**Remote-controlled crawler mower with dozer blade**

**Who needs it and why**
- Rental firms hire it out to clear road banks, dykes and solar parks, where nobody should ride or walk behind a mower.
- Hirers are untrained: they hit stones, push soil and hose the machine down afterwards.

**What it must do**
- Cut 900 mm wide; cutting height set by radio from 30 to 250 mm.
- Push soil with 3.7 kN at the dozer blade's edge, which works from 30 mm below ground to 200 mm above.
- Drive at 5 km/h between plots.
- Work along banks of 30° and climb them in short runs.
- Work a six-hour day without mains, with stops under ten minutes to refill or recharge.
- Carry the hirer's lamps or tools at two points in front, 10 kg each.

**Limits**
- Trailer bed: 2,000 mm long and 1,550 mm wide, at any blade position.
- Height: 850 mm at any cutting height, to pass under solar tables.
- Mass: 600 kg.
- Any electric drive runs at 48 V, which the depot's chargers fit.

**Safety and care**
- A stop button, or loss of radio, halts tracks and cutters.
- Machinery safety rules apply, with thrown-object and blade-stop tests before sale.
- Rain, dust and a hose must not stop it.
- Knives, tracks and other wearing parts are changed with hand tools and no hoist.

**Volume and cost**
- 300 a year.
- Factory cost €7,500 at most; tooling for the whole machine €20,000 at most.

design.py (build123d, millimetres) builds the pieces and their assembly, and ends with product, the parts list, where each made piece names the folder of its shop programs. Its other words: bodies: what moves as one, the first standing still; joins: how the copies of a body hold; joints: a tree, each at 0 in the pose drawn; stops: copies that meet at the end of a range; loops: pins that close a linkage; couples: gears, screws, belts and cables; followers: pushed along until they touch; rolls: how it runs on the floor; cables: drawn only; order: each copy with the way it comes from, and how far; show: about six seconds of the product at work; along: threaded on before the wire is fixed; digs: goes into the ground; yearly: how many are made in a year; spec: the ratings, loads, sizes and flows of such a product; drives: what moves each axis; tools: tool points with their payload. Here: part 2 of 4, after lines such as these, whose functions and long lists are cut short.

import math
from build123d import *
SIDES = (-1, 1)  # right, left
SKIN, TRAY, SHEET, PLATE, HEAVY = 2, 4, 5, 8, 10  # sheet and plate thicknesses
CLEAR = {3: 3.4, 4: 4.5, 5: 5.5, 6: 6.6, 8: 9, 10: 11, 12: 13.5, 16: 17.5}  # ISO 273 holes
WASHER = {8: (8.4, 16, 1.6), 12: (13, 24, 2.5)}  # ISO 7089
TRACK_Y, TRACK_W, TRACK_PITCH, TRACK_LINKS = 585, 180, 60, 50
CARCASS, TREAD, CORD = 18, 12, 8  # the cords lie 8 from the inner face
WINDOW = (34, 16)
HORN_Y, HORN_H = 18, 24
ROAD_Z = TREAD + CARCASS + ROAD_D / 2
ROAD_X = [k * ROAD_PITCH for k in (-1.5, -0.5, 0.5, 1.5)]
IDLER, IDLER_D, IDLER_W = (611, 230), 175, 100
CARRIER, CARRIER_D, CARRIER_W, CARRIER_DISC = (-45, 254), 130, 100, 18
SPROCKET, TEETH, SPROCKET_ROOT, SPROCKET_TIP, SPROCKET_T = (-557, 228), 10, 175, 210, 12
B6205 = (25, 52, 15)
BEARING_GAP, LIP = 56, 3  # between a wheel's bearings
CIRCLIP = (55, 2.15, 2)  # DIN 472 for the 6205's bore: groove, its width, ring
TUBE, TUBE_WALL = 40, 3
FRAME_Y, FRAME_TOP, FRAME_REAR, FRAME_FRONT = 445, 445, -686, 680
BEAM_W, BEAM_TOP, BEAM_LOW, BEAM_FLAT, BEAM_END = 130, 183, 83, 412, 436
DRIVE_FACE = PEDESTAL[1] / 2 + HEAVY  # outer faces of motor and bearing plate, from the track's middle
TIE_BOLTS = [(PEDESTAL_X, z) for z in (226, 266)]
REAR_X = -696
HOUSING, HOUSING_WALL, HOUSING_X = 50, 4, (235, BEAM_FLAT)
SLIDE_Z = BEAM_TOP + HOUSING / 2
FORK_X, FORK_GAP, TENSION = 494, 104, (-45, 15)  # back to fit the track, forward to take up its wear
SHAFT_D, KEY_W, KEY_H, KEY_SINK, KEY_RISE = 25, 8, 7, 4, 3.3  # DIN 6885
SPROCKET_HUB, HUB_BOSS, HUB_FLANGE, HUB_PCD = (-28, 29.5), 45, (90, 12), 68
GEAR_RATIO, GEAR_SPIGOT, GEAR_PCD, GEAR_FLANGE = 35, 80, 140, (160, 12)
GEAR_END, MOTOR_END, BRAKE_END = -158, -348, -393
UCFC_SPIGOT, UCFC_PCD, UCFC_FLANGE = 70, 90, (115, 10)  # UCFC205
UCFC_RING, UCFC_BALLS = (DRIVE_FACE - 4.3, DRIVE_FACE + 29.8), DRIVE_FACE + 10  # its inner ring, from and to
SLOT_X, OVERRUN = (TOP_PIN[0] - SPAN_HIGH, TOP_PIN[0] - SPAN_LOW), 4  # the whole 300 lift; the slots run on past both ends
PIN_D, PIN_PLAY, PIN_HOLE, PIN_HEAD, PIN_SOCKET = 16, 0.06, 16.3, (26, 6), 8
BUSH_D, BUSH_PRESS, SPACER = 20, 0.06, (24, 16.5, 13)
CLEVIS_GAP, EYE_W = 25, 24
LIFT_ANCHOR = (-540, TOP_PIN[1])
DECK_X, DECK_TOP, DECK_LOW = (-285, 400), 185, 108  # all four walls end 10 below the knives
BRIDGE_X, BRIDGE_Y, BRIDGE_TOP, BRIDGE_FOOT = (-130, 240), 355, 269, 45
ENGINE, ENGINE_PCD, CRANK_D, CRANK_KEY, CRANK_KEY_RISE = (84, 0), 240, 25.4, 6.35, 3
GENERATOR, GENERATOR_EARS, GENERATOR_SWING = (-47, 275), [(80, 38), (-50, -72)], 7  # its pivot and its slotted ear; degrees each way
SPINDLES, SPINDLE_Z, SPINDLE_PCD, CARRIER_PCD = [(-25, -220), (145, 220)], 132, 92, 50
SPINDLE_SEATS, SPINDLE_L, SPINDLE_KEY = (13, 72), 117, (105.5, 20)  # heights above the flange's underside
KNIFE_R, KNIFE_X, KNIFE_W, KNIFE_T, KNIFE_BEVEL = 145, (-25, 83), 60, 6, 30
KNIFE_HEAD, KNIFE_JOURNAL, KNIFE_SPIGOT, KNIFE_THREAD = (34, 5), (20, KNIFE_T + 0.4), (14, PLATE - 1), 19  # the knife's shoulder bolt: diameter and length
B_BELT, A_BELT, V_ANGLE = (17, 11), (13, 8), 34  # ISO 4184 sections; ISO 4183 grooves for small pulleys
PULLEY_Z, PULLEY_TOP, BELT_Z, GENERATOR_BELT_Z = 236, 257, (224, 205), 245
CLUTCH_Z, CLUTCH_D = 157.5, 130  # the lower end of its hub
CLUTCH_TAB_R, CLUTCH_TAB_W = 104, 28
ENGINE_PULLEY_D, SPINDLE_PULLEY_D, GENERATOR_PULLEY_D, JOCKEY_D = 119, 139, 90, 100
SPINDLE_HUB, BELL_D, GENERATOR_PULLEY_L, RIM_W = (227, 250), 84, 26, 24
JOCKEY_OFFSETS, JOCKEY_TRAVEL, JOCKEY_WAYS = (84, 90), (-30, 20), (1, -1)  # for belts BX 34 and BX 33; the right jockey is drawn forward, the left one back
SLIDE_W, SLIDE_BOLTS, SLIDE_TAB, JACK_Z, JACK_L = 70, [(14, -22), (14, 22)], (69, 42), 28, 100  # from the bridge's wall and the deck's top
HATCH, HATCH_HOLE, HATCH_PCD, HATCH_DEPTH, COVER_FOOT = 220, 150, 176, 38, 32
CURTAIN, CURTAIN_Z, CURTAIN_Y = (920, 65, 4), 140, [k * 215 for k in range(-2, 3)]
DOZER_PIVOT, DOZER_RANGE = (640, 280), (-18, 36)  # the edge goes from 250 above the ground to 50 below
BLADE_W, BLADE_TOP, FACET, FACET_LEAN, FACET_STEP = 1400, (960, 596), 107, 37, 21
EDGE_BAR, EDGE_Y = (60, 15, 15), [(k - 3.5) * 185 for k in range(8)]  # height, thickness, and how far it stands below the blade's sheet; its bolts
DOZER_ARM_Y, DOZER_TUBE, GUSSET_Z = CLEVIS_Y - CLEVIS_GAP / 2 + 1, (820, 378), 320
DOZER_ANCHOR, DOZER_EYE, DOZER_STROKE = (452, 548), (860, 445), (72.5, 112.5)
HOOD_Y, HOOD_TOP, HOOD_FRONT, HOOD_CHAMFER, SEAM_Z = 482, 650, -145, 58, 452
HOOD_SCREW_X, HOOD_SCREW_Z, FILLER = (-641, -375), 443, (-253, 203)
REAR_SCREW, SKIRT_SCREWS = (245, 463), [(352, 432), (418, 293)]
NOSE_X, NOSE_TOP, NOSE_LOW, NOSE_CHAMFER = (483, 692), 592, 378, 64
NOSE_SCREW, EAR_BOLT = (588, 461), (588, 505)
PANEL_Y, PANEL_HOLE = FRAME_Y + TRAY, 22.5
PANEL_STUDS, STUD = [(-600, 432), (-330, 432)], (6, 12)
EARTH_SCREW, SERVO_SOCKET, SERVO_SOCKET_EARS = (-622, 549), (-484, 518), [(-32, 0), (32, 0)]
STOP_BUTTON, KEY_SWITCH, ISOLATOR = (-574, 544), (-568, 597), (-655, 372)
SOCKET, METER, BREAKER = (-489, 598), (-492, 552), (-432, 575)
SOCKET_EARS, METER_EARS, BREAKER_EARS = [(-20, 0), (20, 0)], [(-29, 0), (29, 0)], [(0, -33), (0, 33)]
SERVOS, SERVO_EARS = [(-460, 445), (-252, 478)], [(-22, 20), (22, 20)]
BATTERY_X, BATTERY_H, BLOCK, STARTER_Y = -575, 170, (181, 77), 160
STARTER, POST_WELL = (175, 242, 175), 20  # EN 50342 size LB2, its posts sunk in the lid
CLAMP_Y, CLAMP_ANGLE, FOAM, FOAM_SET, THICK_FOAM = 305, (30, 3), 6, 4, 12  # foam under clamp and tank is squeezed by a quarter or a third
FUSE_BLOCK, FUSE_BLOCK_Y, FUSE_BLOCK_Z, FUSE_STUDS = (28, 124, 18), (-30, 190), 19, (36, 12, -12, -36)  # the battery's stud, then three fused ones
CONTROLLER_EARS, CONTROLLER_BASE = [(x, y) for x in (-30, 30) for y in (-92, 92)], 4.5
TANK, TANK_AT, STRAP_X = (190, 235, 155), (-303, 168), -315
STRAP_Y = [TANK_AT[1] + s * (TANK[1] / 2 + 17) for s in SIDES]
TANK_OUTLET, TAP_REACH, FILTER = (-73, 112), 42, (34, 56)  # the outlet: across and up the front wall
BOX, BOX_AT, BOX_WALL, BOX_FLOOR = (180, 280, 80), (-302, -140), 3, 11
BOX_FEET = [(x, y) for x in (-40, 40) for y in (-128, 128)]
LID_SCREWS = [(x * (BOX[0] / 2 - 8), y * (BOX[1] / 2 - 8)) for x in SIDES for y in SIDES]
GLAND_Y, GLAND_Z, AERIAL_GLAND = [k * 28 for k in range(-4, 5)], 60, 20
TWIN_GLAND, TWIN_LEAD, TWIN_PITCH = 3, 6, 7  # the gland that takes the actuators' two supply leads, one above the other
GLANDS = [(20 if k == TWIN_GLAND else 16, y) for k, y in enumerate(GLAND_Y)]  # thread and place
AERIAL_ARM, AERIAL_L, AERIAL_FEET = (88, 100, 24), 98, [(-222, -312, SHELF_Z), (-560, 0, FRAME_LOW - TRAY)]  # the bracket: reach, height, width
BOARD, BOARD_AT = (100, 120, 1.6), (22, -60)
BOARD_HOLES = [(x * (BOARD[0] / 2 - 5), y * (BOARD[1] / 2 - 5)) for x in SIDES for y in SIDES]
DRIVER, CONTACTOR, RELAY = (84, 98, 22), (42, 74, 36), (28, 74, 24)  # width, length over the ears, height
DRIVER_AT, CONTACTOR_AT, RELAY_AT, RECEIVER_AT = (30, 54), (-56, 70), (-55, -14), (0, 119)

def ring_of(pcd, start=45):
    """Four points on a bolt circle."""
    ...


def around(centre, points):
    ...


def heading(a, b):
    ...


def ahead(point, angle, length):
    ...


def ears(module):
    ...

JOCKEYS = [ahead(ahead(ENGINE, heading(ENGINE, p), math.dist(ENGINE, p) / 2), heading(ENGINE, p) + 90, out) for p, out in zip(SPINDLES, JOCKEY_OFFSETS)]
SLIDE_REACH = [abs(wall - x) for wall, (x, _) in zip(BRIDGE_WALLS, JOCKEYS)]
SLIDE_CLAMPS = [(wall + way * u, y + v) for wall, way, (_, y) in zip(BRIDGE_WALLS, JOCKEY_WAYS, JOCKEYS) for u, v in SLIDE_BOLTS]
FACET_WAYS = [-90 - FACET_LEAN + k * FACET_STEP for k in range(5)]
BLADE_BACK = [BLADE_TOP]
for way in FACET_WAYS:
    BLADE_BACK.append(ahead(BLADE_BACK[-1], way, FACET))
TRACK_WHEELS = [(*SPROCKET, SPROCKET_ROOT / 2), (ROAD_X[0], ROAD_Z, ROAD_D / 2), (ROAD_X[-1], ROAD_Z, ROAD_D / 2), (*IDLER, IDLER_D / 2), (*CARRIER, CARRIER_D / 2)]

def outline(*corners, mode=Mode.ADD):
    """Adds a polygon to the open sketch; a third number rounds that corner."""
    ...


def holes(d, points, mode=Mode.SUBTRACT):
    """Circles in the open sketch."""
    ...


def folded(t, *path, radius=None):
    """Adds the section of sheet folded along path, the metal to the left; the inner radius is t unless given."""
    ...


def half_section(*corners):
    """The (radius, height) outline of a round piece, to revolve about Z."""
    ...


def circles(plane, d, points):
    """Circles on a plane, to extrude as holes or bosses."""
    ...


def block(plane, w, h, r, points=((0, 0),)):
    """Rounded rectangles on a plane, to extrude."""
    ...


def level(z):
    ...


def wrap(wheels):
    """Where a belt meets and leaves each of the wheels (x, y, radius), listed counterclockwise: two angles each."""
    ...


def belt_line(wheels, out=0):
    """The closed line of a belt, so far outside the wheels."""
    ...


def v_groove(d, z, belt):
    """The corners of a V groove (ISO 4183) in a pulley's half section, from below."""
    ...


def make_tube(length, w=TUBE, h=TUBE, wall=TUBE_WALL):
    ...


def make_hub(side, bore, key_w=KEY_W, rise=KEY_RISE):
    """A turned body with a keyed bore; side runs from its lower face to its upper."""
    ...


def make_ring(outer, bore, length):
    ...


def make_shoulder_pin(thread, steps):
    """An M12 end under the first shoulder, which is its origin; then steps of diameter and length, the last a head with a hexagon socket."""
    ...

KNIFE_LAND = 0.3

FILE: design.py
def make_knife():
    """Ground on both edges."""
    half, back = KNIFE_W / 2, KNIFE_W / 2 - (KNIFE_T - KNIFE_LAND) / math.tan(math.radians(KNIFE_BEVEL))
    with BuildPart() as knife:
        with BuildSketch(Plane.YZ.offset(KNIFE_X[0])):
            outline((-half, 0), (half, 0), (half, KNIFE_LAND), (back, KNIFE_T), (-back, KNIFE_T), (-half, KNIFE_LAND))
        extrude(amount=KNIFE_X[1] - KNIFE_X[0])
        extrude(circles(Plane.XY, KNIFE_JOURNAL[0] + 0.3, [(0, 0)]), amount=KNIFE_T, mode=Mode.SUBTRACT)
    return knife.part


def make_knife_bolt():
    """Its nut draws the shoulder tight against the carrier, and the knife swings free on the hardened journal."""
    return make_shoulder_pin(KNIFE_THREAD, [KNIFE_SPIGOT, KNIFE_JOURNAL, KNIFE_HEAD])


def make_curtain():
    """Hangs 20 below the steel wall, too short to be folded into the knives"""
    length, high, thick = CURTAIN
    with BuildPart() as curtain:
        with BuildSketch():
            with Locations((0, 13 - high / 2)):
                RectangleRounded(length, high, 5)
            holes(CLEAR[6], [(y, 0) for y in CURTAIN_Y])
        extrude(amount=thick)
    return curtain.part


def make_curtain_strip():
    with BuildPart() as strip:
        with BuildSketch():
            RectangleRounded(CURTAIN[0], 26, 5)
            holes(CLEAR[6], [(y, 0) for y in CURTAIN_Y])
        extrude(amount=TRAY)
    return strip.part


# ---------------------------------------------------------------- dozer


def on_blade(facet, length):
    """A point on the blade's back, so far down that facet."""
    return ahead(BLADE_BACK[facet], FACET_WAYS[facet], length)


EDGE_OUT = FACET_WAYS[-1] + 90
BLADE_EDGE = ahead(BLADE_BACK[-1], EDGE_OUT, SHEET)
(EDGE_X, EDGE_Z), (OUT_X, OUT_Z) = ahead(BLADE_EDGE, FACET_WAYS[-1], -EDGE_BAR[0] / 2), ahead((0, 0), EDGE_OUT, 1)
EDGE_SEAT = Plane((EDGE_X, 0, EDGE_Z), x_dir=(0, 1, 0), z_dir=(OUT_X, 0, OUT_Z))  # on the blade's front, in the middle of the bar


def make_dozer_blade():
    with BuildPart() as blade:
        with BuildSketch(Plane.XZ):
            folded(SHEET, *BLADE_BACK[:-1], on_blade(4, FACET - EDGE_BAR[2]), radius=2 * SHEET)
        extrude(amount=BLADE_W / 2, both=True)
        extrude(circles(EDGE_SEAT, CLEAR[10], [(y, 0) for y in EDGE_Y]), amount=-SHEET, mode=Mode.SUBTRACT)
    return blade.part


def make_dozer_edge():
    """Takes the blade's wear; it is turned over when one edge is worn"""
    with BuildPart() as edge:
        with BuildSketch():
            Rectangle(BLADE_W, EDGE_BAR[0])
            holes(10, [(y, 0) for y in EDGE_Y])
        extrude(amount=EDGE_BAR[1])
    return edge.part


def make_dozer_arm():
    x, z = DOZER_PIVOT
    with BuildPart() as arm:
        with BuildSketch(Plane.XZ):
            outline(on_blade(0, 35), *BLADE_BACK[1:5], on_blade(4, 60), (944, 142, 8), (874, 192, 40), (745, 236, 100), (x - 28, z - 30, 26), (x - 28, z + 28, 26), (x + 30, z + 32, 40),
                    (795, 404, 15), (824, 418, 30), (868, 516, 120), (907, 562, 30))
            holes(BUSH_D, [DOZER_PIVOT])
        extrude(amount=HEAVY / 2, both=True)
    return arm.part


def make_dozer_rib():
    """The middle pair takes the actuator's rod."""
    (x, z), (tube_x, tube_z) = DOZER_EYE, DOZER_TUBE
    front, top = tube_x + TUBE / 2, tube_z + TUBE / 2
    with BuildPart() as rib:
        with BuildSketch(Plane.XZ):
            outline(on_blade(0, 35), *BLADE_BACK[1:3], on_blade(2, 70), (front, top - TUBE), (front, top), (tube_x - 14, top), (x - 22, z - 18, 15), (x - 22, z + 16, 24), (868, 512, 60),
                    (907, 558, 30))
            holes(PIN_HOLE, [DOZER_EYE])
        extrude(amount=PLATE / 2, both=True)
    return rib.part


def make_dozer_tube():
    return make_tube(2 * DOZER_ARM_Y)


GUSSET_X = on_blade(2, (BLADE_BACK[2][1] - GUSSET_Z) / -math.sin(math.radians(FACET_WAYS[2])))[0]


def make_dozer_gusset():
    with BuildPart() as gusset:
        with BuildSketch():
            outline((0, 12), (0, 235), (-10, 235), (-165, 12), (-165, 0), (-12, 0))
        extrude(amount=SHEET / 2, both=True)
    return gusset.part


# ---------------------------------------------------------------- hoods


def make_rear_hood():
    """One blank: top, front lip, chamfer, back and both sides."""
    knee, crease, wall = REAR_X + HOOD_CHAMFER, HOOD_TOP - HOOD_CHAMFER, HOOD_Y - SKIN
    shoulder, flat = HOOD_TOP - 2 * SKIN, (knee + 2, HOOD_FRONT - 5)
    back = [(REAR_X, crease), (knee - 2 * SKIN, shoulder), (HOOD_FRONT, shoulder)]
    screws = [(x, HOOD_SCREW_Z) for x in HOOD_SCREW_X]
    with BuildPart() as hood:
        with BuildSketch(Plane.XZ):
            folded(SKIN, (HOOD_FRONT, HOOD_TOP - 25), (HOOD_FRONT, HOOD_TOP), (knee, HOOD_TOP), (REAR_X, crease), (REAR_X, SEAM_Z))
        extrude(amount=wall - 0.2, both=True)
        with BuildSketch(level(HOOD_TOP)):
            with Locations(*[(sum(flat) / 2, s * wall) for s in SIDES]):
                Rectangle(flat[1] - flat[0], 2 * SKIN)  # bend relief
            holes(125, [FILLER], Mode.ADD)
        extrude(amount=-SKIN, mode=Mode.SUBTRACT)
        with BuildSketch(Plane.YZ.offset(flat[0] + 2)):
            for s in SIDES:
                folded(SKIN, *[(s * HOOD_Y, shoulder - 1), (s * HOOD_Y, HOOD_TOP), (s * (wall - 10), HOOD_TOP)][::s])
        extrude(amount=flat[1] - flat[0] - 4)
        with BuildSketch(Plane.XZ.offset(-HOOD_Y)):  # left side, with nine cooling slots
            outline(*back, (HOOD_FRONT, 568, 10), (-351, 390, 10), (-504, 390, 10), (-537, 425, 10), (REAR_X, 425, 4))
            with Locations((-469, 540)), GridLocations(31, 0, 9, 1):
                SlotOverall(72, 9, rotation=90, mode=Mode.SUBTRACT)
            holes(CLEAR[8], screws)
        extrude(amount=SKIN)
        with BuildSketch(Plane.XZ.offset(wall)):  # right side, open at the switch panel
            outline(*back, (HOOD_FRONT, 578, 10), (-182, 548, 10), (-298, 548, 22), (-298, 443, 10), (-356, 392, 10), (-414, 392, 4), (-414, 621, 8), (-613, 621, 8), (-637, 598, 8),
                    (-637, 503, 8), (-614, 481, 8), (-614, 416, 12), (-676, 416, 8), (REAR_X, 446))
            holes(CLEAR[8], screws)
        extrude(amount=SKIN)
        extrude(circles(Plane.YZ.offset(REAR_X), CLEAR[8], [(s * REAR_SCREW[0], REAR_SCREW[1]) for s in SIDES]), amount=SKIN, mode=Mode.SUBTRACT)
    return hood.part


def make_rear_skirt():
    with BuildPart() as skirt:
        with BuildSketch(Plane.XZ):
            folded(SKIN, (REAR_X, SEAM_Z - 1), (REAR_X, 272), (REAR_X + 34, 186))
        extrude(amount=HOOD_Y - 2 * SKIN, both=True)
        with BuildSketch(Plane.YZ.offset(REAR_X)):
            outline((-220, 170), (220, 170), (220, 278), (175, 300, 20), (-175, 300, 20), (-220, 278))
            with Locations(*[(s * 305, 356) for s in SIDES]), GridLocations(31, 0, 7, 1):
                SlotOverall(44, 10, rotation=90)
            holes(CLEAR[8], [(s * y, z) for y, z in SKIRT_SCREWS for s in SIDES], Mode.ADD)
        extrude(amount=40, mode=Mode.SUBTRACT)
    return skirt.part


def make_nose():
    """The short front hood, one blank, open toward the engine."""
    (rear, front), side, crease = NOSE_X, FRAME_Y + SKIN, NOSE_TOP - NOSE_CHAMFER
    top, shoulder = side - NOSE_CHAMFER, NOSE_TOP - 2 * SKIN
    with BuildPart() as nose:
        with BuildSketch(Plane.YZ.offset(rear)):
            folded(SKIN, (side, NOSE_LOW), (side, crease), (top, NOSE_TOP), (-top, NOSE_TOP), (-side, crease), (-side, NOSE_LOW))
        extrude(amount=front - rear - SKIN - 0.2)
        with BuildSketch(level(NOSE_TOP)):
            with Locations((front - SKIN, 0)):
                Rectangle(2 * SKIN, 2 * top - 6)  # bend relief
        extrude(amount=-SKIN, mode=Mode.SUBTRACT)
        with BuildSketch(Plane.XZ):
            folded(SKIN, (front, shoulder - 1), (front, NOSE_TOP), (front - 10, NOSE_TOP))
        extrude(amount=top - 5, both=True)
        with BuildSketch(Plane.YZ.offset(front - SKIN)):
            edge = [(27, 552, 25), (27, NOSE_LOW, 5), (side, NOSE_LOW, 3), (side, crease), (top + 2 * SKIN, shoulder)]  # the notch passes the actuator
            outline(*edge, *[(-y, *rest) for y, *rest in edge[::-1]])
            with Locations(*[(s * 113, 515) for s in SIDES]), GridLocations(27, 0, 6, 1):
                SlotOverall(60, 10, rotation=90, mode=Mode.SUBTRACT)
        extrude(amount=SKIN)
        with BuildSketch(Plane.XZ):
            outline((rear, NOSE_LOW), (rear + 32, NOSE_LOW), (rear, NOSE_LOW + 30))
            holes(CLEAR[8], [NOSE_SCREW], Mode.ADD)
            holes(CLEAR[12], [EAR_BOLT], Mode.ADD)
        extrude(amount=side, both=True, mode=Mode.SUBTRACT)
    return nose.part


def make_ear():
    """Takes attachments; its origin is its bolt."""
    with BuildPart() as ear:
        with BuildSketch(Plane.XZ):
            outline((-72, -19, 4), (-20, -62, 12), (20, -62, 12), (106, -19, 4), (106, 90, 10), (120, 108, 12), (110, 141, 12), (58, 141, 15), (-72, 54, 8))
            holes(CLEAR[8], [(0, NOSE_SCREW[1] - EAR_BOLT[1])])  # the nose's screw keeps it from turning
            holes(CLEAR[12], [(0, 0)])
            holes(14, [(98, 118)])
        extrude(amount=PLATE / 2, both=True)
    return ear.part


# ---------------------------------------------------------------- electrics


INSTRUMENT_SCREWS = around(SOCKET, SOCKET_EARS) + around(METER, METER_EARS) + around(BREAKER, BREAKER_EARS) + around(SERVO_SOCKET, SERVO_SOCKET_EARS)


def make_switch_panel():
    with BuildPart() as panel:
        with BuildSketch(Plane.XZ):
            outline((-640, 422, 4), (-215, 422, 4), (-215, 512, 15), (-395, 512, 15), (-395, 635, 10), (-640, 635, 20))
            holes(PANEL_HOLE, [STOP_BUTTON, KEY_SWITCH, SOCKET])
            with Locations(METER):
                RectangleRounded(45, 26, 1, mode=Mode.SUBTRACT)
            with Locations(BREAKER):
                RectangleRounded(19, 50, 1, mode=Mode.SUBTRACT)
            with Locations(SERVO_SOCKET):
                RectangleRounded(41, 15, 1, mode=Mode.SUBTRACT)
            holes(4, INSTRUMENT_SCREWS)
            holes(CLEAR[5], [p for servo in SERVOS for p in around(servo, SERVO_EARS)])
            holes(CLEAR[6], [*PANEL_STUDS, EARTH_SCREW])
        extrude(amount=TRAY / 2, both=True)
    return panel.part


def make_battery_clamp():
    """Under the rear hood"""
    leg, wall = CLAMP_ANGLE
    with BuildPart() as clamp:
        with BuildSketch(Plane.XZ):
            outline((0, 0), (leg, 0), (leg, wall), (wall, wall), (wall, leg), (0, leg))
        extrude(amount=CLAMP_Y + 15, both=True)
        extrude(circles(Plane.XY, CLEAR[8], [(leg - 13, s * CLAMP_Y) for s in SIDES]), amount=wall, mode=Mode.SUBTRACT)
        extrude(circles(Plane.YZ, CLEAR[4], [(y + dy, FUSE_BLOCK_Z) for y in FUSE_BLOCK_Y for _, dy in ears(FUSE_BLOCK)]), amount=wall, mode=Mode.SUBTRACT)
    return clamp.part


def make_tank_strap():
    """Under the rear hood"""
    half, high = TANK[1] / 2, TANK[2] + FOAM_SET
    with BuildPart() as strap:
        with BuildSketch(Plane.YZ):
            folded(SKIN, (-half - 27, 0), (-half, 0), (-half, high), (half, high), (half, 0), (half + 27, 0))
        extrude(amount=15, both=True)
        extrude(circles(Plane.XY, CLEAR[6], [(0, y - TANK_AT[1]) for y in STRAP_Y]), amount=SKIN, mode=Mode.SUBTRACT)
    return strap.part


def make_control_board():
    """Mixes the radio's channels and runs the stop loop"""
    with BuildPart() as board:
        with BuildSketch():
            Rectangle(*BOARD[:2])
            holes(3.2, BOARD_HOLES)
        extrude(amount=BOARD[2])
    return board.part


# ---------------------------------------------------------------- bought: standard parts

HEXAGON = {4: (7, 2.8, 3.2, 5), 6: (10, 4, 5.2, 7), 8: (13, 5.3, 6.8, 9.2), 10: (16, 6.4, 8.4, 11.4), 11.11: (16, 7, 0, 0), 12: (18, 7.5, 10.8, 14.4), 16: (24, 10, 8, 0), 22: (27, 0, 5, 0)}  # flats, head, nut, lock nut
PAN_HEAD = {3: (5.6, 2.4), 4: (8, 3.1), 5: (9.5, 3.7), 6: (12, 4.6)}


def make_hexagon(flats, high):
    corner = flats / math.sqrt(3)
    with BuildPart() as hexagon:
        with BuildSketch():
            RegularPolygon(corner, 6)
        extrude(amount=high)
        revolve(half_section((0, 0), (corner + 1, 0), (corner + 1, high - corner + flats / 2 - 1.1), (flats / 2 - 0.1, high), (0, high)), mode=Mode.INTERSECT)
    return hexagon.part


def shank(d, length):
    return half_section((0, 0), (0, -length), (0.4 * d, -length), (d / 2, 0.1 * d - length), (d / 2, 0))


def make_bolt(d, length):
    with BuildPart() as bolt:
        add(make_hexagon(*HEXAGON[d][:2]))
        revolve(shank(d, length))
    return bolt.part


def make_cap_screw(d, length):
    head = {8: 13, 10: 16}[d]
    with BuildPart() as screw:
        revolve(half_section((0, 0), (head / 2, 0), (head / 2, 0.9 * d), (head / 2 - 0.1 * d, d), (0, d)))
        revolve(shank(d, length))
        with BuildSketch(level(d)):
            RegularPolygon(d / 2 - 1, 6, major_radius=False)
        extrude(amount=-0.55 * d, mode=Mode.SUBTRACT)
    return screw.part


def make_button_screw(length):
    """ISO 7380-2 M10, with a flange."""
    with BuildPart() as screw:
        revolve(half_section((0, 0), (10.9, 0), (10.9, 2), (8.6, 2), (7.4, 4, 4), (4, 5.5), (0, 5.5)))
        revolve(shank(10, length))
        with BuildSketch(level(5.5)):
            RegularPolygon(3, 6, major_radius=False)
        extrude(amount=-3.2, mode=Mode.SUBTRACT)
    return screw.part


def make_pan_screw(d, length):
    head, high = PAN_HEAD[d]
    with BuildPart() as screw:
        revolve(half_section((0, 0), (head / 2, 0), (head / 2, 0.45 * high), (0.3 * head, high), (0, high)))
        revolve(shank(d, length))
        with Locations((0, 0, high)), PolarLocations(0, 2, angular_range=180):
            Box(0.55 * head, 0.2 * d, high, mode=Mode.SUBTRACT)
    return screw.part


def make_nut(d, lock=False):
    flats, _, high, crown = HEXAGON[d]
    with BuildPart() as nut:
        add(make_hexagon(flats, high))
        if lock:
            revolve(half_section((0, high), (0.47 * flats, high), (0.4 * flats, crown), (0, crown)))
        Cylinder(d / 2, 50, mode=Mode.SUBTRACT)
    return nut.part


WELD_NUT = {8: (14, 6.5), 12: (19, 10)}  # DIN 929


def make_weld_nut(d):
    with BuildPart() as nut:
        add(make_hexagon(*WELD_NUT[d]))
        Cylinder(d / 2, 50, mode=Mode.SUBTRACT)
    return nut.part


def make_foam(length, thick=FOAM):
    with BuildPart() as strip:
        Box(25, length, thick, align=(Align.CENTER, Align.CENTER, Align.MIN))
    return strip.part


def make_washer(d):
    bore, outer, thick = WASHER[d]
    return make_ring(outer, bore, thick)


def make_rod(d, length):
    with BuildPart() as rod:
        revolve(shank(d, length))
    return rod.part


def make_inner_ring(size):
    return make_ring(size[0] + 8.6, size[0], size[2])


def make_outer_ring(size):
    return make_ring(size[1], size[0] + 9.2, size[2])


def make_circlip():
    bore, (groove, _, thick) = B6205[1], CIRCLIP
    with BuildPart() as clip:
        with BuildSketch():
            Circle(groove / 2)
            holes(bore - 5, [(0.8, 0)])
            with Locations((bore / 2, 0)):
                Rectangle(12, 12, mode=Mode.SUBTRACT)
        extrude(amount=thick)
    return clip.part


def key_outline(shaft, length, width=KEY_W, sink=KEY_SINK, z=0):
    """A parallel key's outline on the floor of its seat, toward +X of a shaft along Z."""
    with BuildSketch(Plane.YZ.offset(shaft / 2 - sink)) as key:
        with Locations((0, z)):
            SlotOverall(length, width, rotation=90)
    return key.sketch


def make_key(shaft, length, width=KEY_W, high=KEY_H, sink=KEY_SINK):
    with BuildPart() as key:
        extrude(key_outline(shaft, length, width, sink), amount=high)
    return key.part


def make_gland():
    with BuildPart() as gland:
        add(make_hexagon(19, 3.5))
        revolve(half_section((0, -8), (8, -8), (8, 0), (7.6, 0), (7.6, 5.5), (10.6, 5.5), (10.6, 19), (7.6, 25), (0, 25)))
        Cylinder(5, 60, mode=Mode.SUBTRACT)
    return gland.part


def make_twin_gland():
    """M20 x 1.5, its seal with a hole for each lead"""
    with BuildPart() as gland:
        add(make_hexagon(24, 3.5))
        revolve(half_section((0, -8), (10, -8), (10, 0), (9.6, 0), (9.6, 5.5), (13, 5.5), (13, 21), (9.6, 28), (0, 28)))
        with GridLocations(0, TWIN_PITCH, 1, 2):
            Cylinder(TWIN_LEAD / 2 + 0.2, 60, mode=Mode.SUBTRACT)
    return gland.part


def make_grommet(hole, wall, lip, blind=False):
    r, bore = hole / 2, 0 if blind else hole / 2 - 4
    with BuildPart() as grommet:
        revolve(half_section((bore, -lip), (r + lip, -lip), (r + lip, 0), (r, 0), (r, wall), (r + lip, wall), (r + lip, wall + lip), (bore, wall + lip)))
    return grommet.part


# ---------------------------------------------------------------- bought: tracks and belts


def track_frames(shift):
    """A frame on the inner face at each link, shifted by a share of the pitch: X along, Y across, Z outward. A window lies straight behind the sprocket."""
    cords = belt_line(TRACK_WHEELS, CORD)
    start = math.radians(180 - wrap(TRACK_WHEELS)[0][0] % 360) * (SPROCKET_ROOT / 2 + CORD) / cords.length
    frames = []
    for k in range(TRACK_LINKS):
        share = (start + (k + shift) / TRACK_LINKS) % 1
        point, way = cords @ share, cords % share
        out = Vector(way.Y, 0, -way.X)
        frames.append(Location(Plane(Vector(point.X, 0, point.Y) - out * CORD, x_dir=(way.X, 0, way.Y), z_dir=out)))
    return frames


def make_tread_lug(side):
    with BuildPart() as tread:
        for z, draft, edge in ((CARCASS - 3, 0, TRACK_W / 2 - 1), (CARCASS + TREAD, 3, TRACK_W / 2 - 8)):
            with BuildSketch(level(z)):
                lug = [(-13, 11), (14, 11), (21, 32), (11, 50), (11, edge), (-12, edge), (-12, 52), (-21, 34)]
                outline(*[(u - math.copysign(draft, u), side * v) for u, v in lug])
        loft(ruled=True)
    return tread.part


def make_horn():
    with BuildPart() as horn:
        with BuildSketch(level(3)):
            Rectangle(32, 14)
        with BuildSketch(level(-HORN_H)):
            Rectangle(11, 9)
        loft(ruled=True)
    return horn.part


def make_track():
    """Rubber track 180 x 60 x 50: staggered lugs, two rows of guide horns, a window for each tooth."""
    with BuildPart() as track:
        with BuildSketch(Plane.XZ):
            add(Face(belt_line(TRACK_WHEELS, CARCASS)))
            add(Face(belt_line(TRACK_WHEELS)), mode=Mode.SUBTRACT)
        extrude(amount=TRACK_W / 2, both=True)
        with Locations(*track_frames(0)):
            Box(*WINDOW, 3 * CARCASS, mode=Mode.SUBTRACT)
        with Locations(*track_frames(0.5)), Locations(*[(0, s * HORN_Y, 0) for s in SIDES]):
            add(make_horn())
        for side in SIDES:
            with Locations(*track_frames(side / 4)):
                add(make_tread_lug(side))
        split(bisect_by=Plane.XY)  # the lugs give where they bear
    return track.part


def make_belt(wheels, section):
    """A V belt whose back lies flush with the pulleys' rims."""
    (wide, deep), line = section, belt_line(wheels)
    root, way = wide / 2 - deep * math.tan(math.radians(V_ANGLE / 2)), line % 0
    with BuildPart() as belt:
        with BuildSketch(Plane(line @ 0, x_dir=(0, 0, 1), z_dir=way)):
            outline((-wide / 2, 0), (-root, -deep), (root, -deep), (wide / 2, 0))
        sweep(path=line)
    return belt.part


def make_cutter_belt(k):
    return make_belt([(*ENGINE, ENGINE_PULLEY_D / 2), (*SPINDLES[k], SPINDLE_PULLEY_D / 2), (*JOCKEYS[k], JOCKEY_D / 2)], B_BELT)


def make_generator_belt():
    return make_belt([(*ENGINE, ENGINE_PULLEY_D / 2), (*GENERATOR, GENERATOR_PULLEY_D / 2)], A_BELT)


def make_jockey_sheave():
    r, half = JOCKEY_D / 2, RIM_W / 2 - 1
    with BuildPart() as sheave:
        revolve(half_section((11.05, -half + 3), (15, -half + 3), (15, -half), (r, -half), *v_groove(JOCKEY_D, 0, B_BELT), (r, half), (15, half), (15, half - 3), (11.05, half - 3)))
    return sheave.part


def make_jockey_sleeve():
    half = RIM_W / 2
    with BuildPart() as sleeve:
        revolve(half_section((5.1, -half), (13, -half), (13, -half + 3.9), (11, -half + 3.9), (11, half - 3.9), (13, half - 3.9), (13, half), (5.1, half)))
    return sleeve.part


# ---------------------------------------------------------------- bought: track drive, about the sprocket's middle, Z outward

OUTPUT_END, SPROCKET_KEY, SPIGOT_PLAY = 72, 45, 0.04


def make_gearbox():
    flange, thick = GEAR_FLANGE
    face, spigot = -DRIVE_FACE, (GEAR_SPIGOT - SPIGOT_PLAY) / 2
    with BuildPart() as case:
        revolve(half_section((17.55, face + 6), (spigot - 1, face + 6), (spigot, face + 5), (spigot, face), (flange / 2, face), (flange / 2, face - thick),
                             (59, face - thick), (59, GEAR_END), (7.55, GEAR_END), (7.55, -120.1), (41, -120.1), (41, -99.9), (17.55, -99.9)))
        extrude(circles(level(face), CLEAR[8], ring_of(GEAR_PCD)), amount=-thick, mode=Mode.SUBTRACT)
    return case.part


def make_gearbox_output():
    r = SHAFT_D / 2 - 0.015
    with BuildPart() as output:
        revolve(half_section((0, -120), (40, -120), (40, -100), (17.5, -100), (17.5, SPROCKET_HUB[0]), (r, SPROCKET_HUB[0]), (r, OUTPUT_END - 1), (r - 1, OUTPUT_END), (4, OUTPUT_END),
                             (2, OUTPUT_END - 3.5), (2, OUTPUT_END - 8), (0, OUTPUT_END - 9)))
        extrude(key_outline(SHAFT_D, SPROCKET_KEY), amount=KEY_H, mode=Mode.SUBTRACT)
    return output.part


def make_drive_motor():
    with BuildPart() as motor:
        revolve(half_section((7.55, GEAR_END), (61, GEAR_END), (61, GEAR_END - 15), (54, GEAR_END - 15), (54, MOTOR_END + 15), (61, MOTOR_END + 15), (61, MOTOR_END), (7.55, MOTOR_END),
                             (7.55, -320.1), (31, -320.1), (31, -189.9), (7.55, -189.9)))
        with BuildSketch(level(MOTOR_END + 15)):
            with PolarLocations(57, 24):
                Rectangle(7.5, 4)
        extrude(amount=GEAR_END - MOTOR_END - 30)
    return motor.part


def make_motor_rotor():
    with BuildPart() as rotor:
        revolve(half_section((0, MOTOR_END - 20), (7.5, MOTOR_END - 20), (7.5, -320), (30, -320), (30, -190), (7.5, -190), (7.5, -120.5), (0, -120.5)))
    return rotor.part


def make_motor_brake():
    with BuildPart() as brake:
        revolve(half_section((7.6, MOTOR_END), (56, MOTOR_END), (56, BRAKE_END, 10), (0, BRAKE_END), (0, MOTOR_END - 22), (7.6, MOTOR_END - 22)))
    return brake.part


def make_flange_bearing():
    """The dome is cut back round each screw, which leaves four ribs; the capped grease nipple stands on one."""
    (flange, thick), face, spigot = UCFC_FLANGE, DRIVE_FACE, (UCFC_SPIGOT - SPIGOT_PLAY) / 2
    with BuildPart() as unit:
        revolve(half_section((26, face - 6), (spigot - 0.5, face - 6), (spigot, face - 5.5), (spigot, face), (flange / 2, face), (flange / 2, face + thick + 2, 3), (34, face + 21, 8),
                             (26, face + 21), (26, face + 17.5), (17.1, face + 17.5), (17.1, UCFC_BALLS + 4.1), (20.2, UCFC_BALLS + 4.1), (20.2, UCFC_BALLS - 4.1),
                             (17.1, UCFC_BALLS - 4.1), (17.1, face + 2.5), (26, face + 2.5)))
        extrude(circles(level(face + thick), 25, ring_of(UCFC_PCD + 4)), amount=20, mode=Mode.SUBTRACT)
        extrude(circles(level(face), 12, ring_of(UCFC_PCD)), amount=thick, mode=Mode.SUBTRACT)
        nipple = Plane((0, 36, face + 15), z_dir=(0, 1, 1))
        for d, length in ((10, 9), (5, 15)):
            extrude(circles(nipple, d, [(0, 0)]), amount=length)
        extrude(circles(nipple.offset(14), 9, [(0, 0)]), amount=7)
    return unit.part


def make_bearing_insert():
    """Locked on the shaft by its two set screws."""
    low, high = UCFC_RING
    with BuildPart() as ring:
        revolve(half_section((SHAFT_D / 2, low), (17, low), (17, UCFC_BALLS - 4), (20, UCFC_BALLS - 4), (20, UCFC_BALLS + 4), (17, UCFC_BALLS + 4), (17, high), (SHAFT_D / 2, high)))
        for turn in (30, 150):
            with BuildSketch(Plane(Vector(*ahead((0, 0), turn, 17), high - 5), z_dir=ahead((0, 0), turn, 1))):
                RegularPolygon(1.5, 6, major_radius=False)
            extrude(amount=-3, mode=Mode.SUBTRACT)
    return ring.part


# ---------------------------------------------------------------- bought: engine and generator, from their mounting faces

CASE_TOP, SHROUD_KNEE, SHROUD_TOP, FAN_R, FAN_WELL = 146, 239, 277, 125, 236
CRANK_END, CRANK_KEY_AT = CLUTCH_Z + 2 - BRIDGE_TOP, (-58, 88)
DIPSTICK = (-88, 185)


def make_engine():
    """Crankcase, finned cylinder, valve cover, carburettor and starter."""
    with BuildPart() as engine:
        revolve(half_section((16.05, 0), (138, 0), (138, 22), (122, 28), (128, 90), (128, 100), (118, CASE_TOP), (16.05, CASE_TOP), (16.05, 110.1), (60, 110.1), (60, 49.9), (16.05, 49.9)))
        extrude(block(Plane.YZ.offset(100), 110, 96, 25, [(0, 91)]), amount=195)
        for x in range(140, 290, 14):
            extrude(block(Plane.YZ.offset(x), 150, 108, 15, [(0, 91)]), amount=4)
        extrude(block(Plane.YZ.offset(295), 116, 92, 18, [(0, 91)]), amount=38, taper=8)
        extrude(block(Plane.XZ, 60, 56, 10, [(255, 105)]), amount=150)
        extrude(circles(level(30), 76, [(-35, -150)]), amount=CASE_TOP - 30)
        extrude(circles(Plane.XZ, 30, [(DIPSTICK[0], 45)]), amount=-DIPSTICK[1] + 8)
        extrude(circles(Plane.XY, 10, ring_of(ENGINE_PCD)), amount=22, mode=Mode.SUBTRACT)
        extrude(circles(Plane.XY, 32.1, [(0, 0)]), amount=CASE_TOP, mode=Mode.SUBTRACT)
    return engine.part


def shroud_plan(z, back, left, right, nose):
    with BuildSketch(level(z)) as plan:
        with BuildLine():
            ThreePointArc(ahead((0, 0), 125, back), (-back, 0), ahead((0, 0), 260, back))
            Polyline(ahead((0, 0), 260, back), (130, -right), (nose, -110), (nose, 110), (150, left), (85, left), ahead((0, 0), 125, back))
        make_face()
    return plan.sketch


def make_engine_shroud():
    """Fan shroud with its faceted bulge, and the air cleaner with two knobs."""
    with BuildPart() as shroud:
        extrude(shroud_plan(CASE_TOP, 140, 205, 160, 250), amount=SHROUD_KNEE - CASE_TOP)
        loft([shroud_plan(SHROUD_KNEE, 140, 205, 160, 250), shroud_plan(SHROUD_TOP, 132, 135, 130, 225)], ruled=True)
        extrude(block(level(CASE_TOP + 20), 95, 250, 28, [(282, -20)]), amount=112)
        fillet(shroud.faces().sort_by(Axis.Z)[-1].edges(), 0.9)
        extrude(block(level(SHROUD_TOP + 1), 75, 225, 24, [(282, -20)]), amount=8, taper=35)
        extrude(circles(level(SHROUD_TOP + 9), 30, [(282, -85), (282, 45)]), amount=12, taper=8)
        extrude(circles(level(FAN_WELL), 2 * FAN_R - 26, [(0, 0)]), amount=60, mode=Mode.SUBTRACT)
        extrude(circles(level(CASE_TOP), 34, [(0, 0)]), amount=100, mode=Mode.SUBTRACT)
    return shroud.part


def make_fan_ring():
    with BuildPart() as ring:
        revolve(half_section((FAN_R - 15, SHROUD_TOP), (FAN_R, SHROUD_TOP), (FAN_R - 2, SHROUD_TOP + 10, 4), (FAN_R - 15, SHROUD_TOP + 10)))
    return ring.part


def make_fan_screen():
    with BuildPart() as screen:
        with BuildSketch(level(SHROUD_TOP + 3)):
            for r in range(FAN_R - 15, 30, -15):
                Circle(r)
                Circle(r - 3, mode=Mode.SUBTRACT)
            with PolarLocations(FAN_R / 2 + 1, 18):
                Rectangle(FAN_R - 35, 4)
            Circle(26)
            with PolarLocations(FAN_R - 24, 3):
                Circle(8)
        extrude(amount=6)
        with Locations((0, 0, SHROUD_TOP + 9)), PolarLocations(FAN_R - 24, 3):
            Cylinder(4.5, 4)  # its three screws
    return screen.part


def make_crankshaft():
    """1 inch shaft with a 1/4 inch key seat and a 7/16-20 UNF end; the fan is on its top."""
    r, shoulder = CRANK_D / 2 - 0.015, PULLEY_TOP - BRIDGE_TOP
    with BuildPart() as crank:
        revolve(half_section((0, CRANK_END + 30), (11.11 / 2, CRANK_END + 30), (11.11 / 2, CRANK_END), (r - 1, CRANK_END), (r, CRANK_END + 1), (r, shoulder), (16, shoulder), (16, 50), (58, 50),
                             (58, 110), (16, 110), (16, FAN_WELL + 3), (FAN_R - 18, FAN_WELL + 3), (FAN_R - 18, FAN_WELL + 12), (30, FAN_WELL + 12), (20, FAN_WELL + 30), (0, FAN_WELL + 30)))
        with BuildSketch(level(FAN_WELL + 12)):
            with PolarLocations(80, 14):
                Rectangle(48, 3, rotation=25)
        extrude(amount=24)
        extrude(key_outline(CRANK_D, CRANK_KEY_AT[1], CRANK_KEY, 3.6, CRANK_KEY_AT[0]), amount=KEY_H, mode=Mode.SUBTRACT)
    return crank.part


CLUTCH_FACE, CLUTCH_TAB = 30.5, 34.5  # above the hub's lower end: where rotor and armature meet, and the field's tab


def make_clutch_rotor():
    """Keyed on the crank, and clamped with the engine's pulley by the crank bolt"""
    return make_hub([(17.5, 0), (17.5, CLUTCH_FACE - 12), (60, CLUTCH_FACE - 12), (60, CLUTCH_FACE), (17.5, CLUTCH_FACE), (17.5, PULLEY_Z - CLUTCH_Z)], CRANK_D, CRANK_KEY, CRANK_KEY_RISE)


def make_clutch_pulley():
    """Runs on its own bearing. With current its armature grips the rotor; without, springs draw it onto the field's brake."""
    r, low, top = ENGINE_PULLEY_D / 2, BELT_Z[1] - CLUTCH_Z - RIM_W / 2 + 0.5, PULLEY_Z - CLUTCH_Z - 0.5
    grooves = [p for z in BELT_Z[::-1] for p in v_groove(2 * r, z - CLUTCH_Z, B_BELT)]
    with BuildPart() as pulley:
        revolve(half_section((17.5, low), (30, low), (30, CLUTCH_FACE), (r, CLUTCH_FACE), *grooves, (r, top), (17.5, top)))
    return pulley.part

def make_clutch_field():
    """Rides on a bearing of the rotor; a screw in the slot of its tab keeps it from turning."""
    r, floor, half = CLUTCH_D / 2, CLUTCH_FACE - 12.1, CLUTCH_TAB_W / 2
    with BuildPart() as field:
        revolve(half_section((17.55, 4.5), (r, 4.5, 6), (r, CLUTCH_TAB + 3), (r - 4, CLUTCH_TAB + 3), (r - 4, floor), (17.55, floor)))
        with BuildSketch(level(CLUTCH_TAB)):
            outline((3 - r, -half), (3 - r, half), (-CLUTCH_TAB_R, half, 8), (-CLUTCH_TAB_R, -half, 8))
            with Locations((-HATCH_PCD / 2, 0)):
                SlotCenterToCenter(8, 8.2, mode=Mode.SUBTRACT)
        extrude(amount=3)
    return field.part


def make_dipstick():
    with BuildPart() as stick:
        revolve(half_section((0, 25), (8, 25), (8, 218), (14, 222), (23, 222), (23, 246, 8), (0, 246)))
    return stick.part


def make_silencer():
    with BuildPart() as can:
        extrude(block(Plane.XZ.offset(-130), 130, 90, 40, [(235, 75)]), amount=-175)
        fillet(can.edges().group_by(Axis.Y)[-1], 14)
        extrude(circles(Plane.XZ.offset(-75), 34, [(240, 90)]), amount=-60)
        extrude(circles(Plane.YZ.offset(290), 30, [(260, 75)]), amount=35)
        extrude(circles(Plane.YZ.offset(290), 26, [(260, 75)]), amount=35, mode=Mode.SUBTRACT)
    return can.part


GENERATOR_END, GENERATOR_KEY = PULLEY_TOP - GENERATOR_PULLEY_L + 2 - BRIDGE_TOP, -24


def make_generator():
    """It swings about one ear to tighten its belt, and is clamped from above through the other's slot."""
    pivot, ear = GENERATOR_EARS
    swing = Edge.make_three_point_arc(*[ahead(pivot, heading(pivot, ear) + k * GENERATOR_SWING, math.dist(pivot, ear)) for k in (-1, 0, 1)])
    with BuildPart() as case:
        revolve(half_section((16.05, 0), (72, 0), (72, 22), (64, 22), (64, 118), (72, 118), (72, 150, 14), (0, 150), (0, 110.1), (41, 110.1), (41, 29.9), (16.05, 29.9)))
        with BuildSketch(level(22)):
            with PolarLocations(67, 28):
                Rectangle(9, 4)
        extrude(amount=96)
        with BuildSketch():
            SlotCenterPoint((0.85 * pivot[0], 0.85 * pivot[1]), pivot, 28)
            SlotArc(swing, 44)
            holes(CLEAR[8], [pivot])
            SlotArc(swing, CLEAR[8], mode=Mode.SUBTRACT)
        extrude(amount=PLATE)
    return case.part


def make_generator_rotor():
    r, shoulder = SHAFT_D / 2 - 0.015, PULLEY_TOP - BRIDGE_TOP
    with BuildPart() as rotor:
        revolve(half_section((0, GENERATOR_END + 20), (5, GENERATOR_END + 20), (5, GENERATOR_END), (r - 1, GENERATOR_END), (r, GENERATOR_END + 1), (r, shoulder), (16, shoulder), (16, 30),
                             (40, 30), (40, 110), (0, 110)))
        extrude(key_outline(SHAFT_D, SPINDLE_KEY[1], z=GENERATOR_KEY), amount=KEY_H, mode=Mode.SUBTRACT)
    return rotor.part


# ---------------------------------------------------------------- bought: actuators, along X from an eye

LIFT_SHUT, LIFT_OPEN = (x - LIFT_ANCHOR[0] for x in SLOT_X)
DOZER_REACH = math.dist(DOZER_ANCHOR, DOZER_EYE)
DOZER_SHUT, DOZER_OPEN = DOZER_REACH - DOZER_STROKE[0], DOZER_REACH + DOZER_STROKE[1]
ACTUATOR_FLOOR, ACTUATOR_NUT = 80, 14


def make_actuator_case(shut, extended):
    gears, tube = 36, 86
    with BuildPart() as case:
        with BuildSketch(Plane.XZ):
            outline((-17, -17, 16), (gears + 4, -17), (gears + 4, 17), (-17, 17, 16))
            holes(PIN_D, [(0, 0)])
        extrude(amount=EYE_W / 2, both=True)
        with BuildSketch(Plane.YZ.offset(gears)):
            with Locations((31, 0)):
                SlotCenterToCenter(62, 66)
        extrude(amount=tube - gears)
        extrude(circles(Plane.YZ.offset(tube), 46, [(0, 0)]), amount=shut - tube - 30)
        extrude(circles(Plane.YZ.offset(tube), 60, [(62, 0)]), amount=125)
        extrude(circles(Plane.YZ.offset(ACTUATOR_FLOOR), 30.1, [(0, 0)]), amount=shut, mode=Mode.SUBTRACT)
        extrude(circles(Plane.YZ.offset(ACTUATOR_FLOOR), 36.1, [(0, 0)]), amount=extended - shut + ACTUATOR_NUT, mode=Mode.SUBTRACT)
    return case.part


def make_actuator_rod(shut, eye, locked=False):
    with BuildPart() as rod:
        extrude(circles(Plane.YZ.offset(ACTUATOR_FLOOR - shut), 30, [(0, 0)]), amount=shut - ACTUATOR_FLOOR - 27)
        extrude(circles(Plane.YZ.offset(ACTUATOR_FLOOR - shut), 36, [(0, 0)]), amount=ACTUATOR_NUT)
        with BuildSketch(Plane.XZ):
            Circle(eye / 2 + 8)
            Rectangle(28, 17, align=(Align.MAX, Align.CENTER))
            holes(eye, [(0, 0)])
        extrude(amount=EYE_W / 2, both=True)
        if locked:  # by a set screw
            extrude(circles(Plane.XY, 6, [(0, 0)]), amount=eye, mode=Mode.SUBTRACT)
    return rod.part


# ---------------------------------------------------------------- bought: electrics and tank


def make_panel_switch(*front):
    """A switch for a 22.5 hole: its M22 neck and contacts lie below z = 0."""
    with BuildPart() as switch:
        revolve(half_section((0, -36), (9.5, -36), (9.5, -14), (11, -14), (11, 0), *front))
    return switch.part


def make_stop_button():
    return make_panel_switch((16, 0), (16, 14), (10, 14), (10, 22), (33, 22), (33, 37, 11), (0, 40))


def make_key_switch():
    with BuildPart() as switch:
        add(make_panel_switch((17, 0), (17, 7, 3), (0, 7)))
        with BuildSketch(Plane.YZ):
            outline((-4, 6), (4, 6), (4, 12), (12, 13, 2), (12, 29, 7), (-12, 29, 7), (-12, 13, 2), (-4, 12))
        extrude(amount=2, both=True)
        with BuildSketch(level(17)):  # the key's ring
            holes(26, [(8, -18)], Mode.ADD)
            holes(22, [(8, -18)])
        extrude(amount=2)
    return switch.part


ISOLATOR_STUDS, ISOLATOR_DEPTH = [(x, y) for x in (-18, 0, 18) for y in (-12, 12)], 60


def make_isolator():
    """From the bracket's outer face. A pair of studs for each battery's minus, and between them one for the stop loop."""
    with BuildPart() as switch:
        extrude(block(level(-SHEET), 56, 50, 6), amount=SHEET + 10 - ISOLATOR_DEPTH)
        extrude(circles(level(-ISOLATOR_DEPTH), 8, ISOLATOR_STUDS), amount=10)
        extrude(circles(level(-SHEET), 22, [(0, 0)]), amount=SHEET + 12)
    return switch.part


def make_isolator_key():
    """The bezel that screws on the isolator's neck, with its captive key."""
    with BuildPart() as key:
        extrude(block(Plane.XY, 44, 44, 5), amount=16)
        extrude(circles(level(16), 24, [(0, 0)]), amount=24)
        extrude(block(level(40), 70, 36, 4, [(-21, 0)]), amount=9)
        extrude(circles(Plane.XY, 22, [(0, 0)]), amount=13, mode=Mode.SUBTRACT)
    return key.part


def make_panel_unit(flange, face, behind, ears):
    """A flanged unit: width and height of the flange, and with a depth each of what stands before and behind it."""
    with BuildPart() as unit:
        extrude(block(Plane.XY, *flange, min(flange) / 3), amount=3)
        extrude(block(level(3), *face[:2], face[3]), amount=face[2])
        extrude(block(Plane.XY, *behind[:2], behind[3]), amount=-behind[2])
        extrude(circles(Plane.XY, CLEAR[4], ears), amount=3, mode=Mode.SUBTRACT)
    return unit.part


def make_charging_socket():
    return make_panel_unit((52, 32), (28, 28, 8, 13), (22, 22, 22, 10.9), SOCKET_EARS)


def make_volt_meter():
    return make_panel_unit((68, 34), (46, 28, 3, 2), (44.6, 25.6, 20, 1), METER_EARS)


def make_servo_socket():
    return make_panel_unit((76, 24), (50, 16, 12, 3), (40.6, 14.6, 14, 1), SERVO_SOCKET_EARS)


def make_breaker():
    with BuildPart() as breaker:
        add(make_panel_unit((24, 76), (22, 54, 12, 2), (18.6, 49.6, 26, 1), BREAKER_EARS))
        extrude(block(level(15), 12, 8, 2, [(0, -6)]), amount=9)
    return breaker.part


SERVO_T, SERVO_LID_SCREW = 42, (0, 8)
SERVO_LEAD, SERVO_WIRE, SERVO_LUG = (-14, 50, 9), (-6, -42, 12), (48, -4, 38)  # the ends of its two ferrules, and of the lid's lug


def make_cable_servo():
    """A pear-shaped gear case with a lid; it winds the throttle or choke wire."""
    plan = [(-44, 10, 14), (-32, -34, 8), (20, -34, 14), (42, -12, 24), (36, 38, 34), (-16, 44, 18)]
    with BuildPart() as servo:
        with BuildSketch() as case:
            outline(*plan)
        extrude(amount=SERVO_T - 2)
        extrude(offset(case.sketch, -4, mode=Mode.PRIVATE), amount=SERVO_T)
        for x, y, z in (SERVO_LEAD, SERVO_WIRE):
            extrude(circles(Plane.XZ.offset(-y), 9, [(x, z)]), amount=math.copysign(16, y))
        extrude(circles(Plane.YZ.offset(SERVO_LUG[0]), 7, [SERVO_LUG[1:]]), amount=-14)
        extrude(circles(Plane.XY, 5, SERVO_EARS), amount=10, mode=Mode.SUBTRACT)
        extrude(circles(level(SERVO_T), 4, [SERVO_LID_SCREW]), amount=-10, mode=Mode.SUBTRACT)
    return servo.part


BLOCK_POSTS, STARTER_POSTS = [(72, s * 22) for s in SIDES], [(62, s * 95) for s in SIDES]


def make_traction_battery():
    with BuildPart() as battery:
        extrude(block(Plane.XY, *BLOCK, 5), amount=BATTERY_H)
        extrude(circles(level(BATTERY_H), 12, BLOCK_POSTS), amount=4)
    return battery.part


def make_starter_battery():
    high = STARTER[2]
    with BuildPart() as battery:
        extrude(block(Plane.XY, *STARTER[:2], 5), amount=high)
        extrude(block(level(high), 70, 70, 5, [(x + 8, y * 1.05) for x, y in STARTER_POSTS]), amount=-POST_WELL, mode=Mode.SUBTRACT)
        extrude(circles(level(high - POST_WELL), 18, STARTER_POSTS), amount=POST_WELL - 1)
    return battery.part


def make_motor_controller():
    """Hangs under the tray by its base, fins down."""
    with BuildPart() as controller:
        extrude(block(Plane.XY, 84, 200, 5), amount=-CONTROLLER_BASE)
        extrude(block(level(-4), 84, 168, 3), amount=-34)
        with BuildSketch(level(-38)):
            with GridLocations(10, 0, 8, 1):
                Rectangle(3, 160)
        extrude(amount=-10)
        extrude(circles(Plane.XY, CLEAR[6], CONTROLLER_EARS), amount=-CONTROLLER_BASE, mode=Mode.SUBTRACT)
    return controller.part


def make_fuel_tank():
    neck = (FILLER[0] - TANK_AT[0], FILLER[1] - TANK_AT[1])
    with BuildPart() as tank:
        Box(*TANK, align=(Align.CENTER, Align.CENTER, Align.MIN))
        fillet(tank.edges(), 14)
        offset(amount=-3, mode=Mode.SUBTRACT)
        extrude(block(level(TANK[2] - 1), 8, 110, 3, [(STRAP_X - TANK_AT[0] + s * 19.3, -48) for s in SIDES]), amount=5)  # beads beside the strap
        extrude(circles(level(TANK[2] - 1), 56, [neck]), amount=27)
        extrude(circles(level(TANK[2] - 5), 50, [neck]), amount=40, mode=Mode.SUBTRACT)
        front, bend, mouth = Plane.YZ.offset(TANK[0] / 2), Vector(TANK[0] / 2 - 15, *TANK_OUTLET), Vector(0, 0, 8)
        extrude(circles(front, 24, [TANK_OUTLET]), amount=-22)
        for d, mode in ((8, Mode.ADD), (5, Mode.SUBTRACT)):  # the pick-up draws from the middle of the floor: on 35 degrees, all but 0.9 l
            extrude(circles(Plane(bend, z_dir=mouth - bend), d, [(0, 0)]), amount=(mouth - bend).length, mode=mode)
        for d, depth in ((14, 11), (6, 18)):
            extrude(circles(front, d, [TANK_OUTLET]), amount=-depth, mode=Mode.SUBTRACT)
    return tank.part


def make_fuel_tap():
    """Screwed into the tank's outlet; its lever is on top, and its filter to the right."""
    with BuildPart() as tap:
        add(make_hexagon(19, 8))
        revolve(half_section((0, -10), (7, -10), (7, TAP_REACH - 11), (11, TAP_REACH - 11), (11, TAP_REACH + 11, 3), (0, TAP_REACH + 11)))
        extrude(circles(Plane.YZ, 14, [(0, TAP_REACH)]), amount=-22)
        extrude(circles(Plane.XZ, 8, [(0, TAP_REACH)]), amount=-18)
        extrude(block(Plane.XZ.offset(-18), 34, 10, 4, [(8, TAP_REACH)]), amount=-6)
        extrude(circles(level(-10), 5, [(0, 0)]), amount=TAP_REACH + 13, mode=Mode.SUBTRACT)
        extrude(circles(Plane.YZ, 5, [(0, TAP_REACH)]), amount=-22, mode=Mode.SUBTRACT)
    return tap.part


def make_fuel_filter():
    r, length = FILTER[0] / 2, FILTER[1]
    with BuildPart() as strainer:
        revolve(half_section((2.5, 0), (r + 1.5, 0), (r + 1.5, 5), (r, 5), (r, length, 6), (3.5, length), (3.5, length + 14), (2.5, length + 14), (2.5, length - 2), (r - 2, length - 2, 4),
                             (r - 2, 2), (2.5, 2)))
    return strainer.part


def make_fuel_cap():
    with BuildPart() as cap:
        revolve(half_section((28, -16), (34, -16), (34, 10, 5), (0, 10), (0, 0), (28, 0)))
        with Locations((0, 0, -4)), PolarLocations(34, 10):
            Cylinder(3, 20)
    return cap.part


MODULE_SCREWS = [p for at, module in ((DRIVER_AT, DRIVER), (CONTACTOR_AT, CONTACTOR), (RELAY_AT, RELAY)) for p in around(at, ears(module))]
BOX_TAPS = [(3, p) for p in around(BOARD_AT, BOARD_HOLES)] + [(4, p) for p in MODULE_SCREWS]


def make_control_box():
    length, width, high = BOX
    with BuildPart() as box:
        extrude(block(Plane.XY, length, width, 8), amount=high)
        extrude(block(level(BOX_WALL), length - 2 * BOX_WALL, width - 2 * BOX_WALL, 5), amount=high, mode=Mode.SUBTRACT)
        extrude(circles(Plane.XY, 13, LID_SCREWS), amount=high)
        extrude(circles(Plane.XY, 4, LID_SCREWS).moved(Pos(0, 0, high)), amount=-16, mode=Mode.SUBTRACT)
        for size in (3, 4):
            bosses = [p for d, p in BOX_TAPS if d == size]
            extrude(circles(Plane.XY, 2.4 * size, bosses), amount=BOX_FLOOR)
            extrude(circles(level(BOX_FLOOR), size, bosses), amount=-8, mode=Mode.SUBTRACT)
        extrude(circles(Plane.XY, 12, BOX_FEET), amount=BOX_FLOOR + 1)
        extrude(circles(Plane.XY, 5, BOX_FEET), amount=BOX_FLOOR - 1, mode=Mode.SUBTRACT)  # blind, so that no hole passes the gasket
        for d, y in GLANDS:
            extrude(circles(Plane.YZ.offset(-length / 2), d, [(y, GLAND_Z)]), amount=BOX_WALL, mode=Mode.SUBTRACT)
        extrude(circles(Plane.XZ.offset(width / 2), 16, [(AERIAL_GLAND, GLAND_Z)]), amount=-BOX_WALL, mode=Mode.SUBTRACT)
    return box.part


def make_box_lid():
    length, width, _ = BOX
    with BuildPart() as lid:
        extrude(block(Plane.XY, length, width, 8), amount=10)
        extrude(block(Plane.XY, length - 28, width - 28, 5), amount=7, mode=Mode.SUBTRACT)
        extrude(circles(Plane.XY, CLEAR[4], LID_SCREWS), amount=10, mode=Mode.SUBTRACT)
    return lid.part


def make_module(size, radius, posts):
    """A unit on a base with two ears, its terminals on top."""
    width, length, high = size
    with BuildPart() as module:
        extrude(block(Plane.XY, width, length, 4), amount=3)
        extrude(block(level(3), width, length - 24, radius), amount=high)
        extrude(circles(level(3 + high), 6, posts), amount=7)
        extrude(circles(Plane.XY, CLEAR[4], ears(size)), amount=3, mode=Mode.SUBTRACT)
    return module.part


DRIVER_POSTS, SWITCH_POSTS = [(-34, y) for y in (-30, -10, 10, 30)] + [(20, -30), (-14, -30)], [(0, -14), (0, 14)]  # plus, three motors, signals, minus; in and out


def make_actuator_driver():
    return make_module(DRIVER, 3, DRIVER_POSTS)


def make_contactor():
    return make_module(CONTACTOR, 18, SWITCH_POSTS)


def make_actuator_relay():
    return make_module(RELAY, 3, SWITCH_POSTS)


def make_fuse_block():
    return make_module(FUSE_BLOCK, 5, [(0, y) for y in FUSE_STUDS])


def make_aerial():
    with BuildPart() as aerial:
        revolve(half_section((0, -14), (3, -14), (3, 0), (5.5, 0), (5.5, 24), (4.5, 26), (3.5, AERIAL_L, 3), (0, AERIAL_L)))
    return aerial.part


def make_receiver():
    with BuildPart() as receiver:
        extrude(block(Plane.XY, 46, 26, 3), amount=14)
    return receiver.part


# ---------------------------------------------------------------- places

FLIP = Rot(180, 0, 0)


def across(point, y, s):
    """At (x, z), y out on side s, with Z outward."""
    return Location(Plane((point[0], s * y, point[1]), x_dir=(1, 0, 0), z_dir=(0, s, 0)))


def facing(x, y, z, way):
    """With Z forward (1) or rearward (-1)."""
    return Location(Plane((x, y, z), x_dir=(0, way, 0), z_dir=(way, 0, 0)))


def pointing(start, end, y):
    """At start (x, z), with X toward end."""
    return Pos(start[0], y, start[1]) * Rot(0, -heading(start, end), 0)


def up(z):
    return Pos(0, 0, z)


def pair(y, point=(0, 0)):
    return [Pos(point[0], s * y, point[1]) for s in SIDES]


def copies(piece, places):
    return [place * piece for place in places]


def spread(frames, points, z=0):
    return [frame * Pos(*point, z) for frame in frames for point in points]


def lifted(frames, z):
    return [frame * up(z) for frame in frames]


WHEELS = [*[((x, ROAD_Z), s, BEAM_W) for s in SIDES for x in ROAD_X], *[(IDLER, s, FORK_GAP + 2 * PLATE) for s in SIDES], *[(CARRIER, s, BEAM_W + 2 * PLATE) for s in SIDES]]
HUBS = [across(point, TRACK_Y, s) for point, s, _ in WHEELS]
WHEEL_SEATS = [hub * up(z) for hub in HUBS for z in (-BEARING_GAP / 2 - B6205[2], BEARING_GAP / 2)]
AXLE_ENDS = [hub * turn * up(width / 2) for hub, (_, _, width) in zip(HUBS, WHEELS) for turn in (FLIP, Rot())]
DRIVES = [across(SPROCKET, TRACK_Y, s) for s in SIDES]
TIES = [across(point, TRACK_Y, s) for s in SIDES for point in TIE_BOLTS]
ADJUSTERS = [facing(HOUSING_X[0], s * TRACK_Y, SLIDE_Z, 1) for s in SIDES]
CUTTERS = [Pos(*point, SPINDLE_Z) for point in SPINDLES]
CUTTER_SEATS = [cutter * up(z) for cutter in CUTTERS for z in SPINDLE_SEATS]
KNIVES = [cutter * Rot(0, 0, turn) * Pos(KNIFE_R, 0, -PLATE) for cutter in CUTTERS for turn in (-90, 90)]
SLIDES = [Pos(*point, DECK_TOP) * Rot(0, 0, 90 - 90 * way) for point, way in zip(JOCKEYS, JOCKEY_WAYS)]
JACKS = [slide * facing(reach, 0, JACK_Z, 1) for slide, reach in zip(SLIDES, SLIDE_REACH)]
ON_ENGINE, ON_GENERATOR = Pos(*ENGINE, BRIDGE_TOP), Pos(*GENERATOR, BRIDGE_TOP)
ON_CLUTCH, ON_HATCH = Pos(*ENGINE, CLUTCH_Z), Pos(*ENGINE, DECK_TOP - TRAY)
TENSION_BOLTS = [*[Pos(*point, DECK_TOP + SHEET) for point in SLIDE_CLAMPS], *spread([ON_GENERATOR], GENERATOR_EARS, PLATE)]
CURTAINS = [facing(x, 0, CURTAIN_Z, way) for x, way in zip(DECK_X, SIDES)]
SHAFT_ENDS = [*[Pos(*point, SPINDLE_HUB[1]) for point in SPINDLES], Pos(*GENERATOR, PULLEY_TOP - GENERATOR_PULLEY_L) * FLIP, ON_CLUTCH * FLIP]
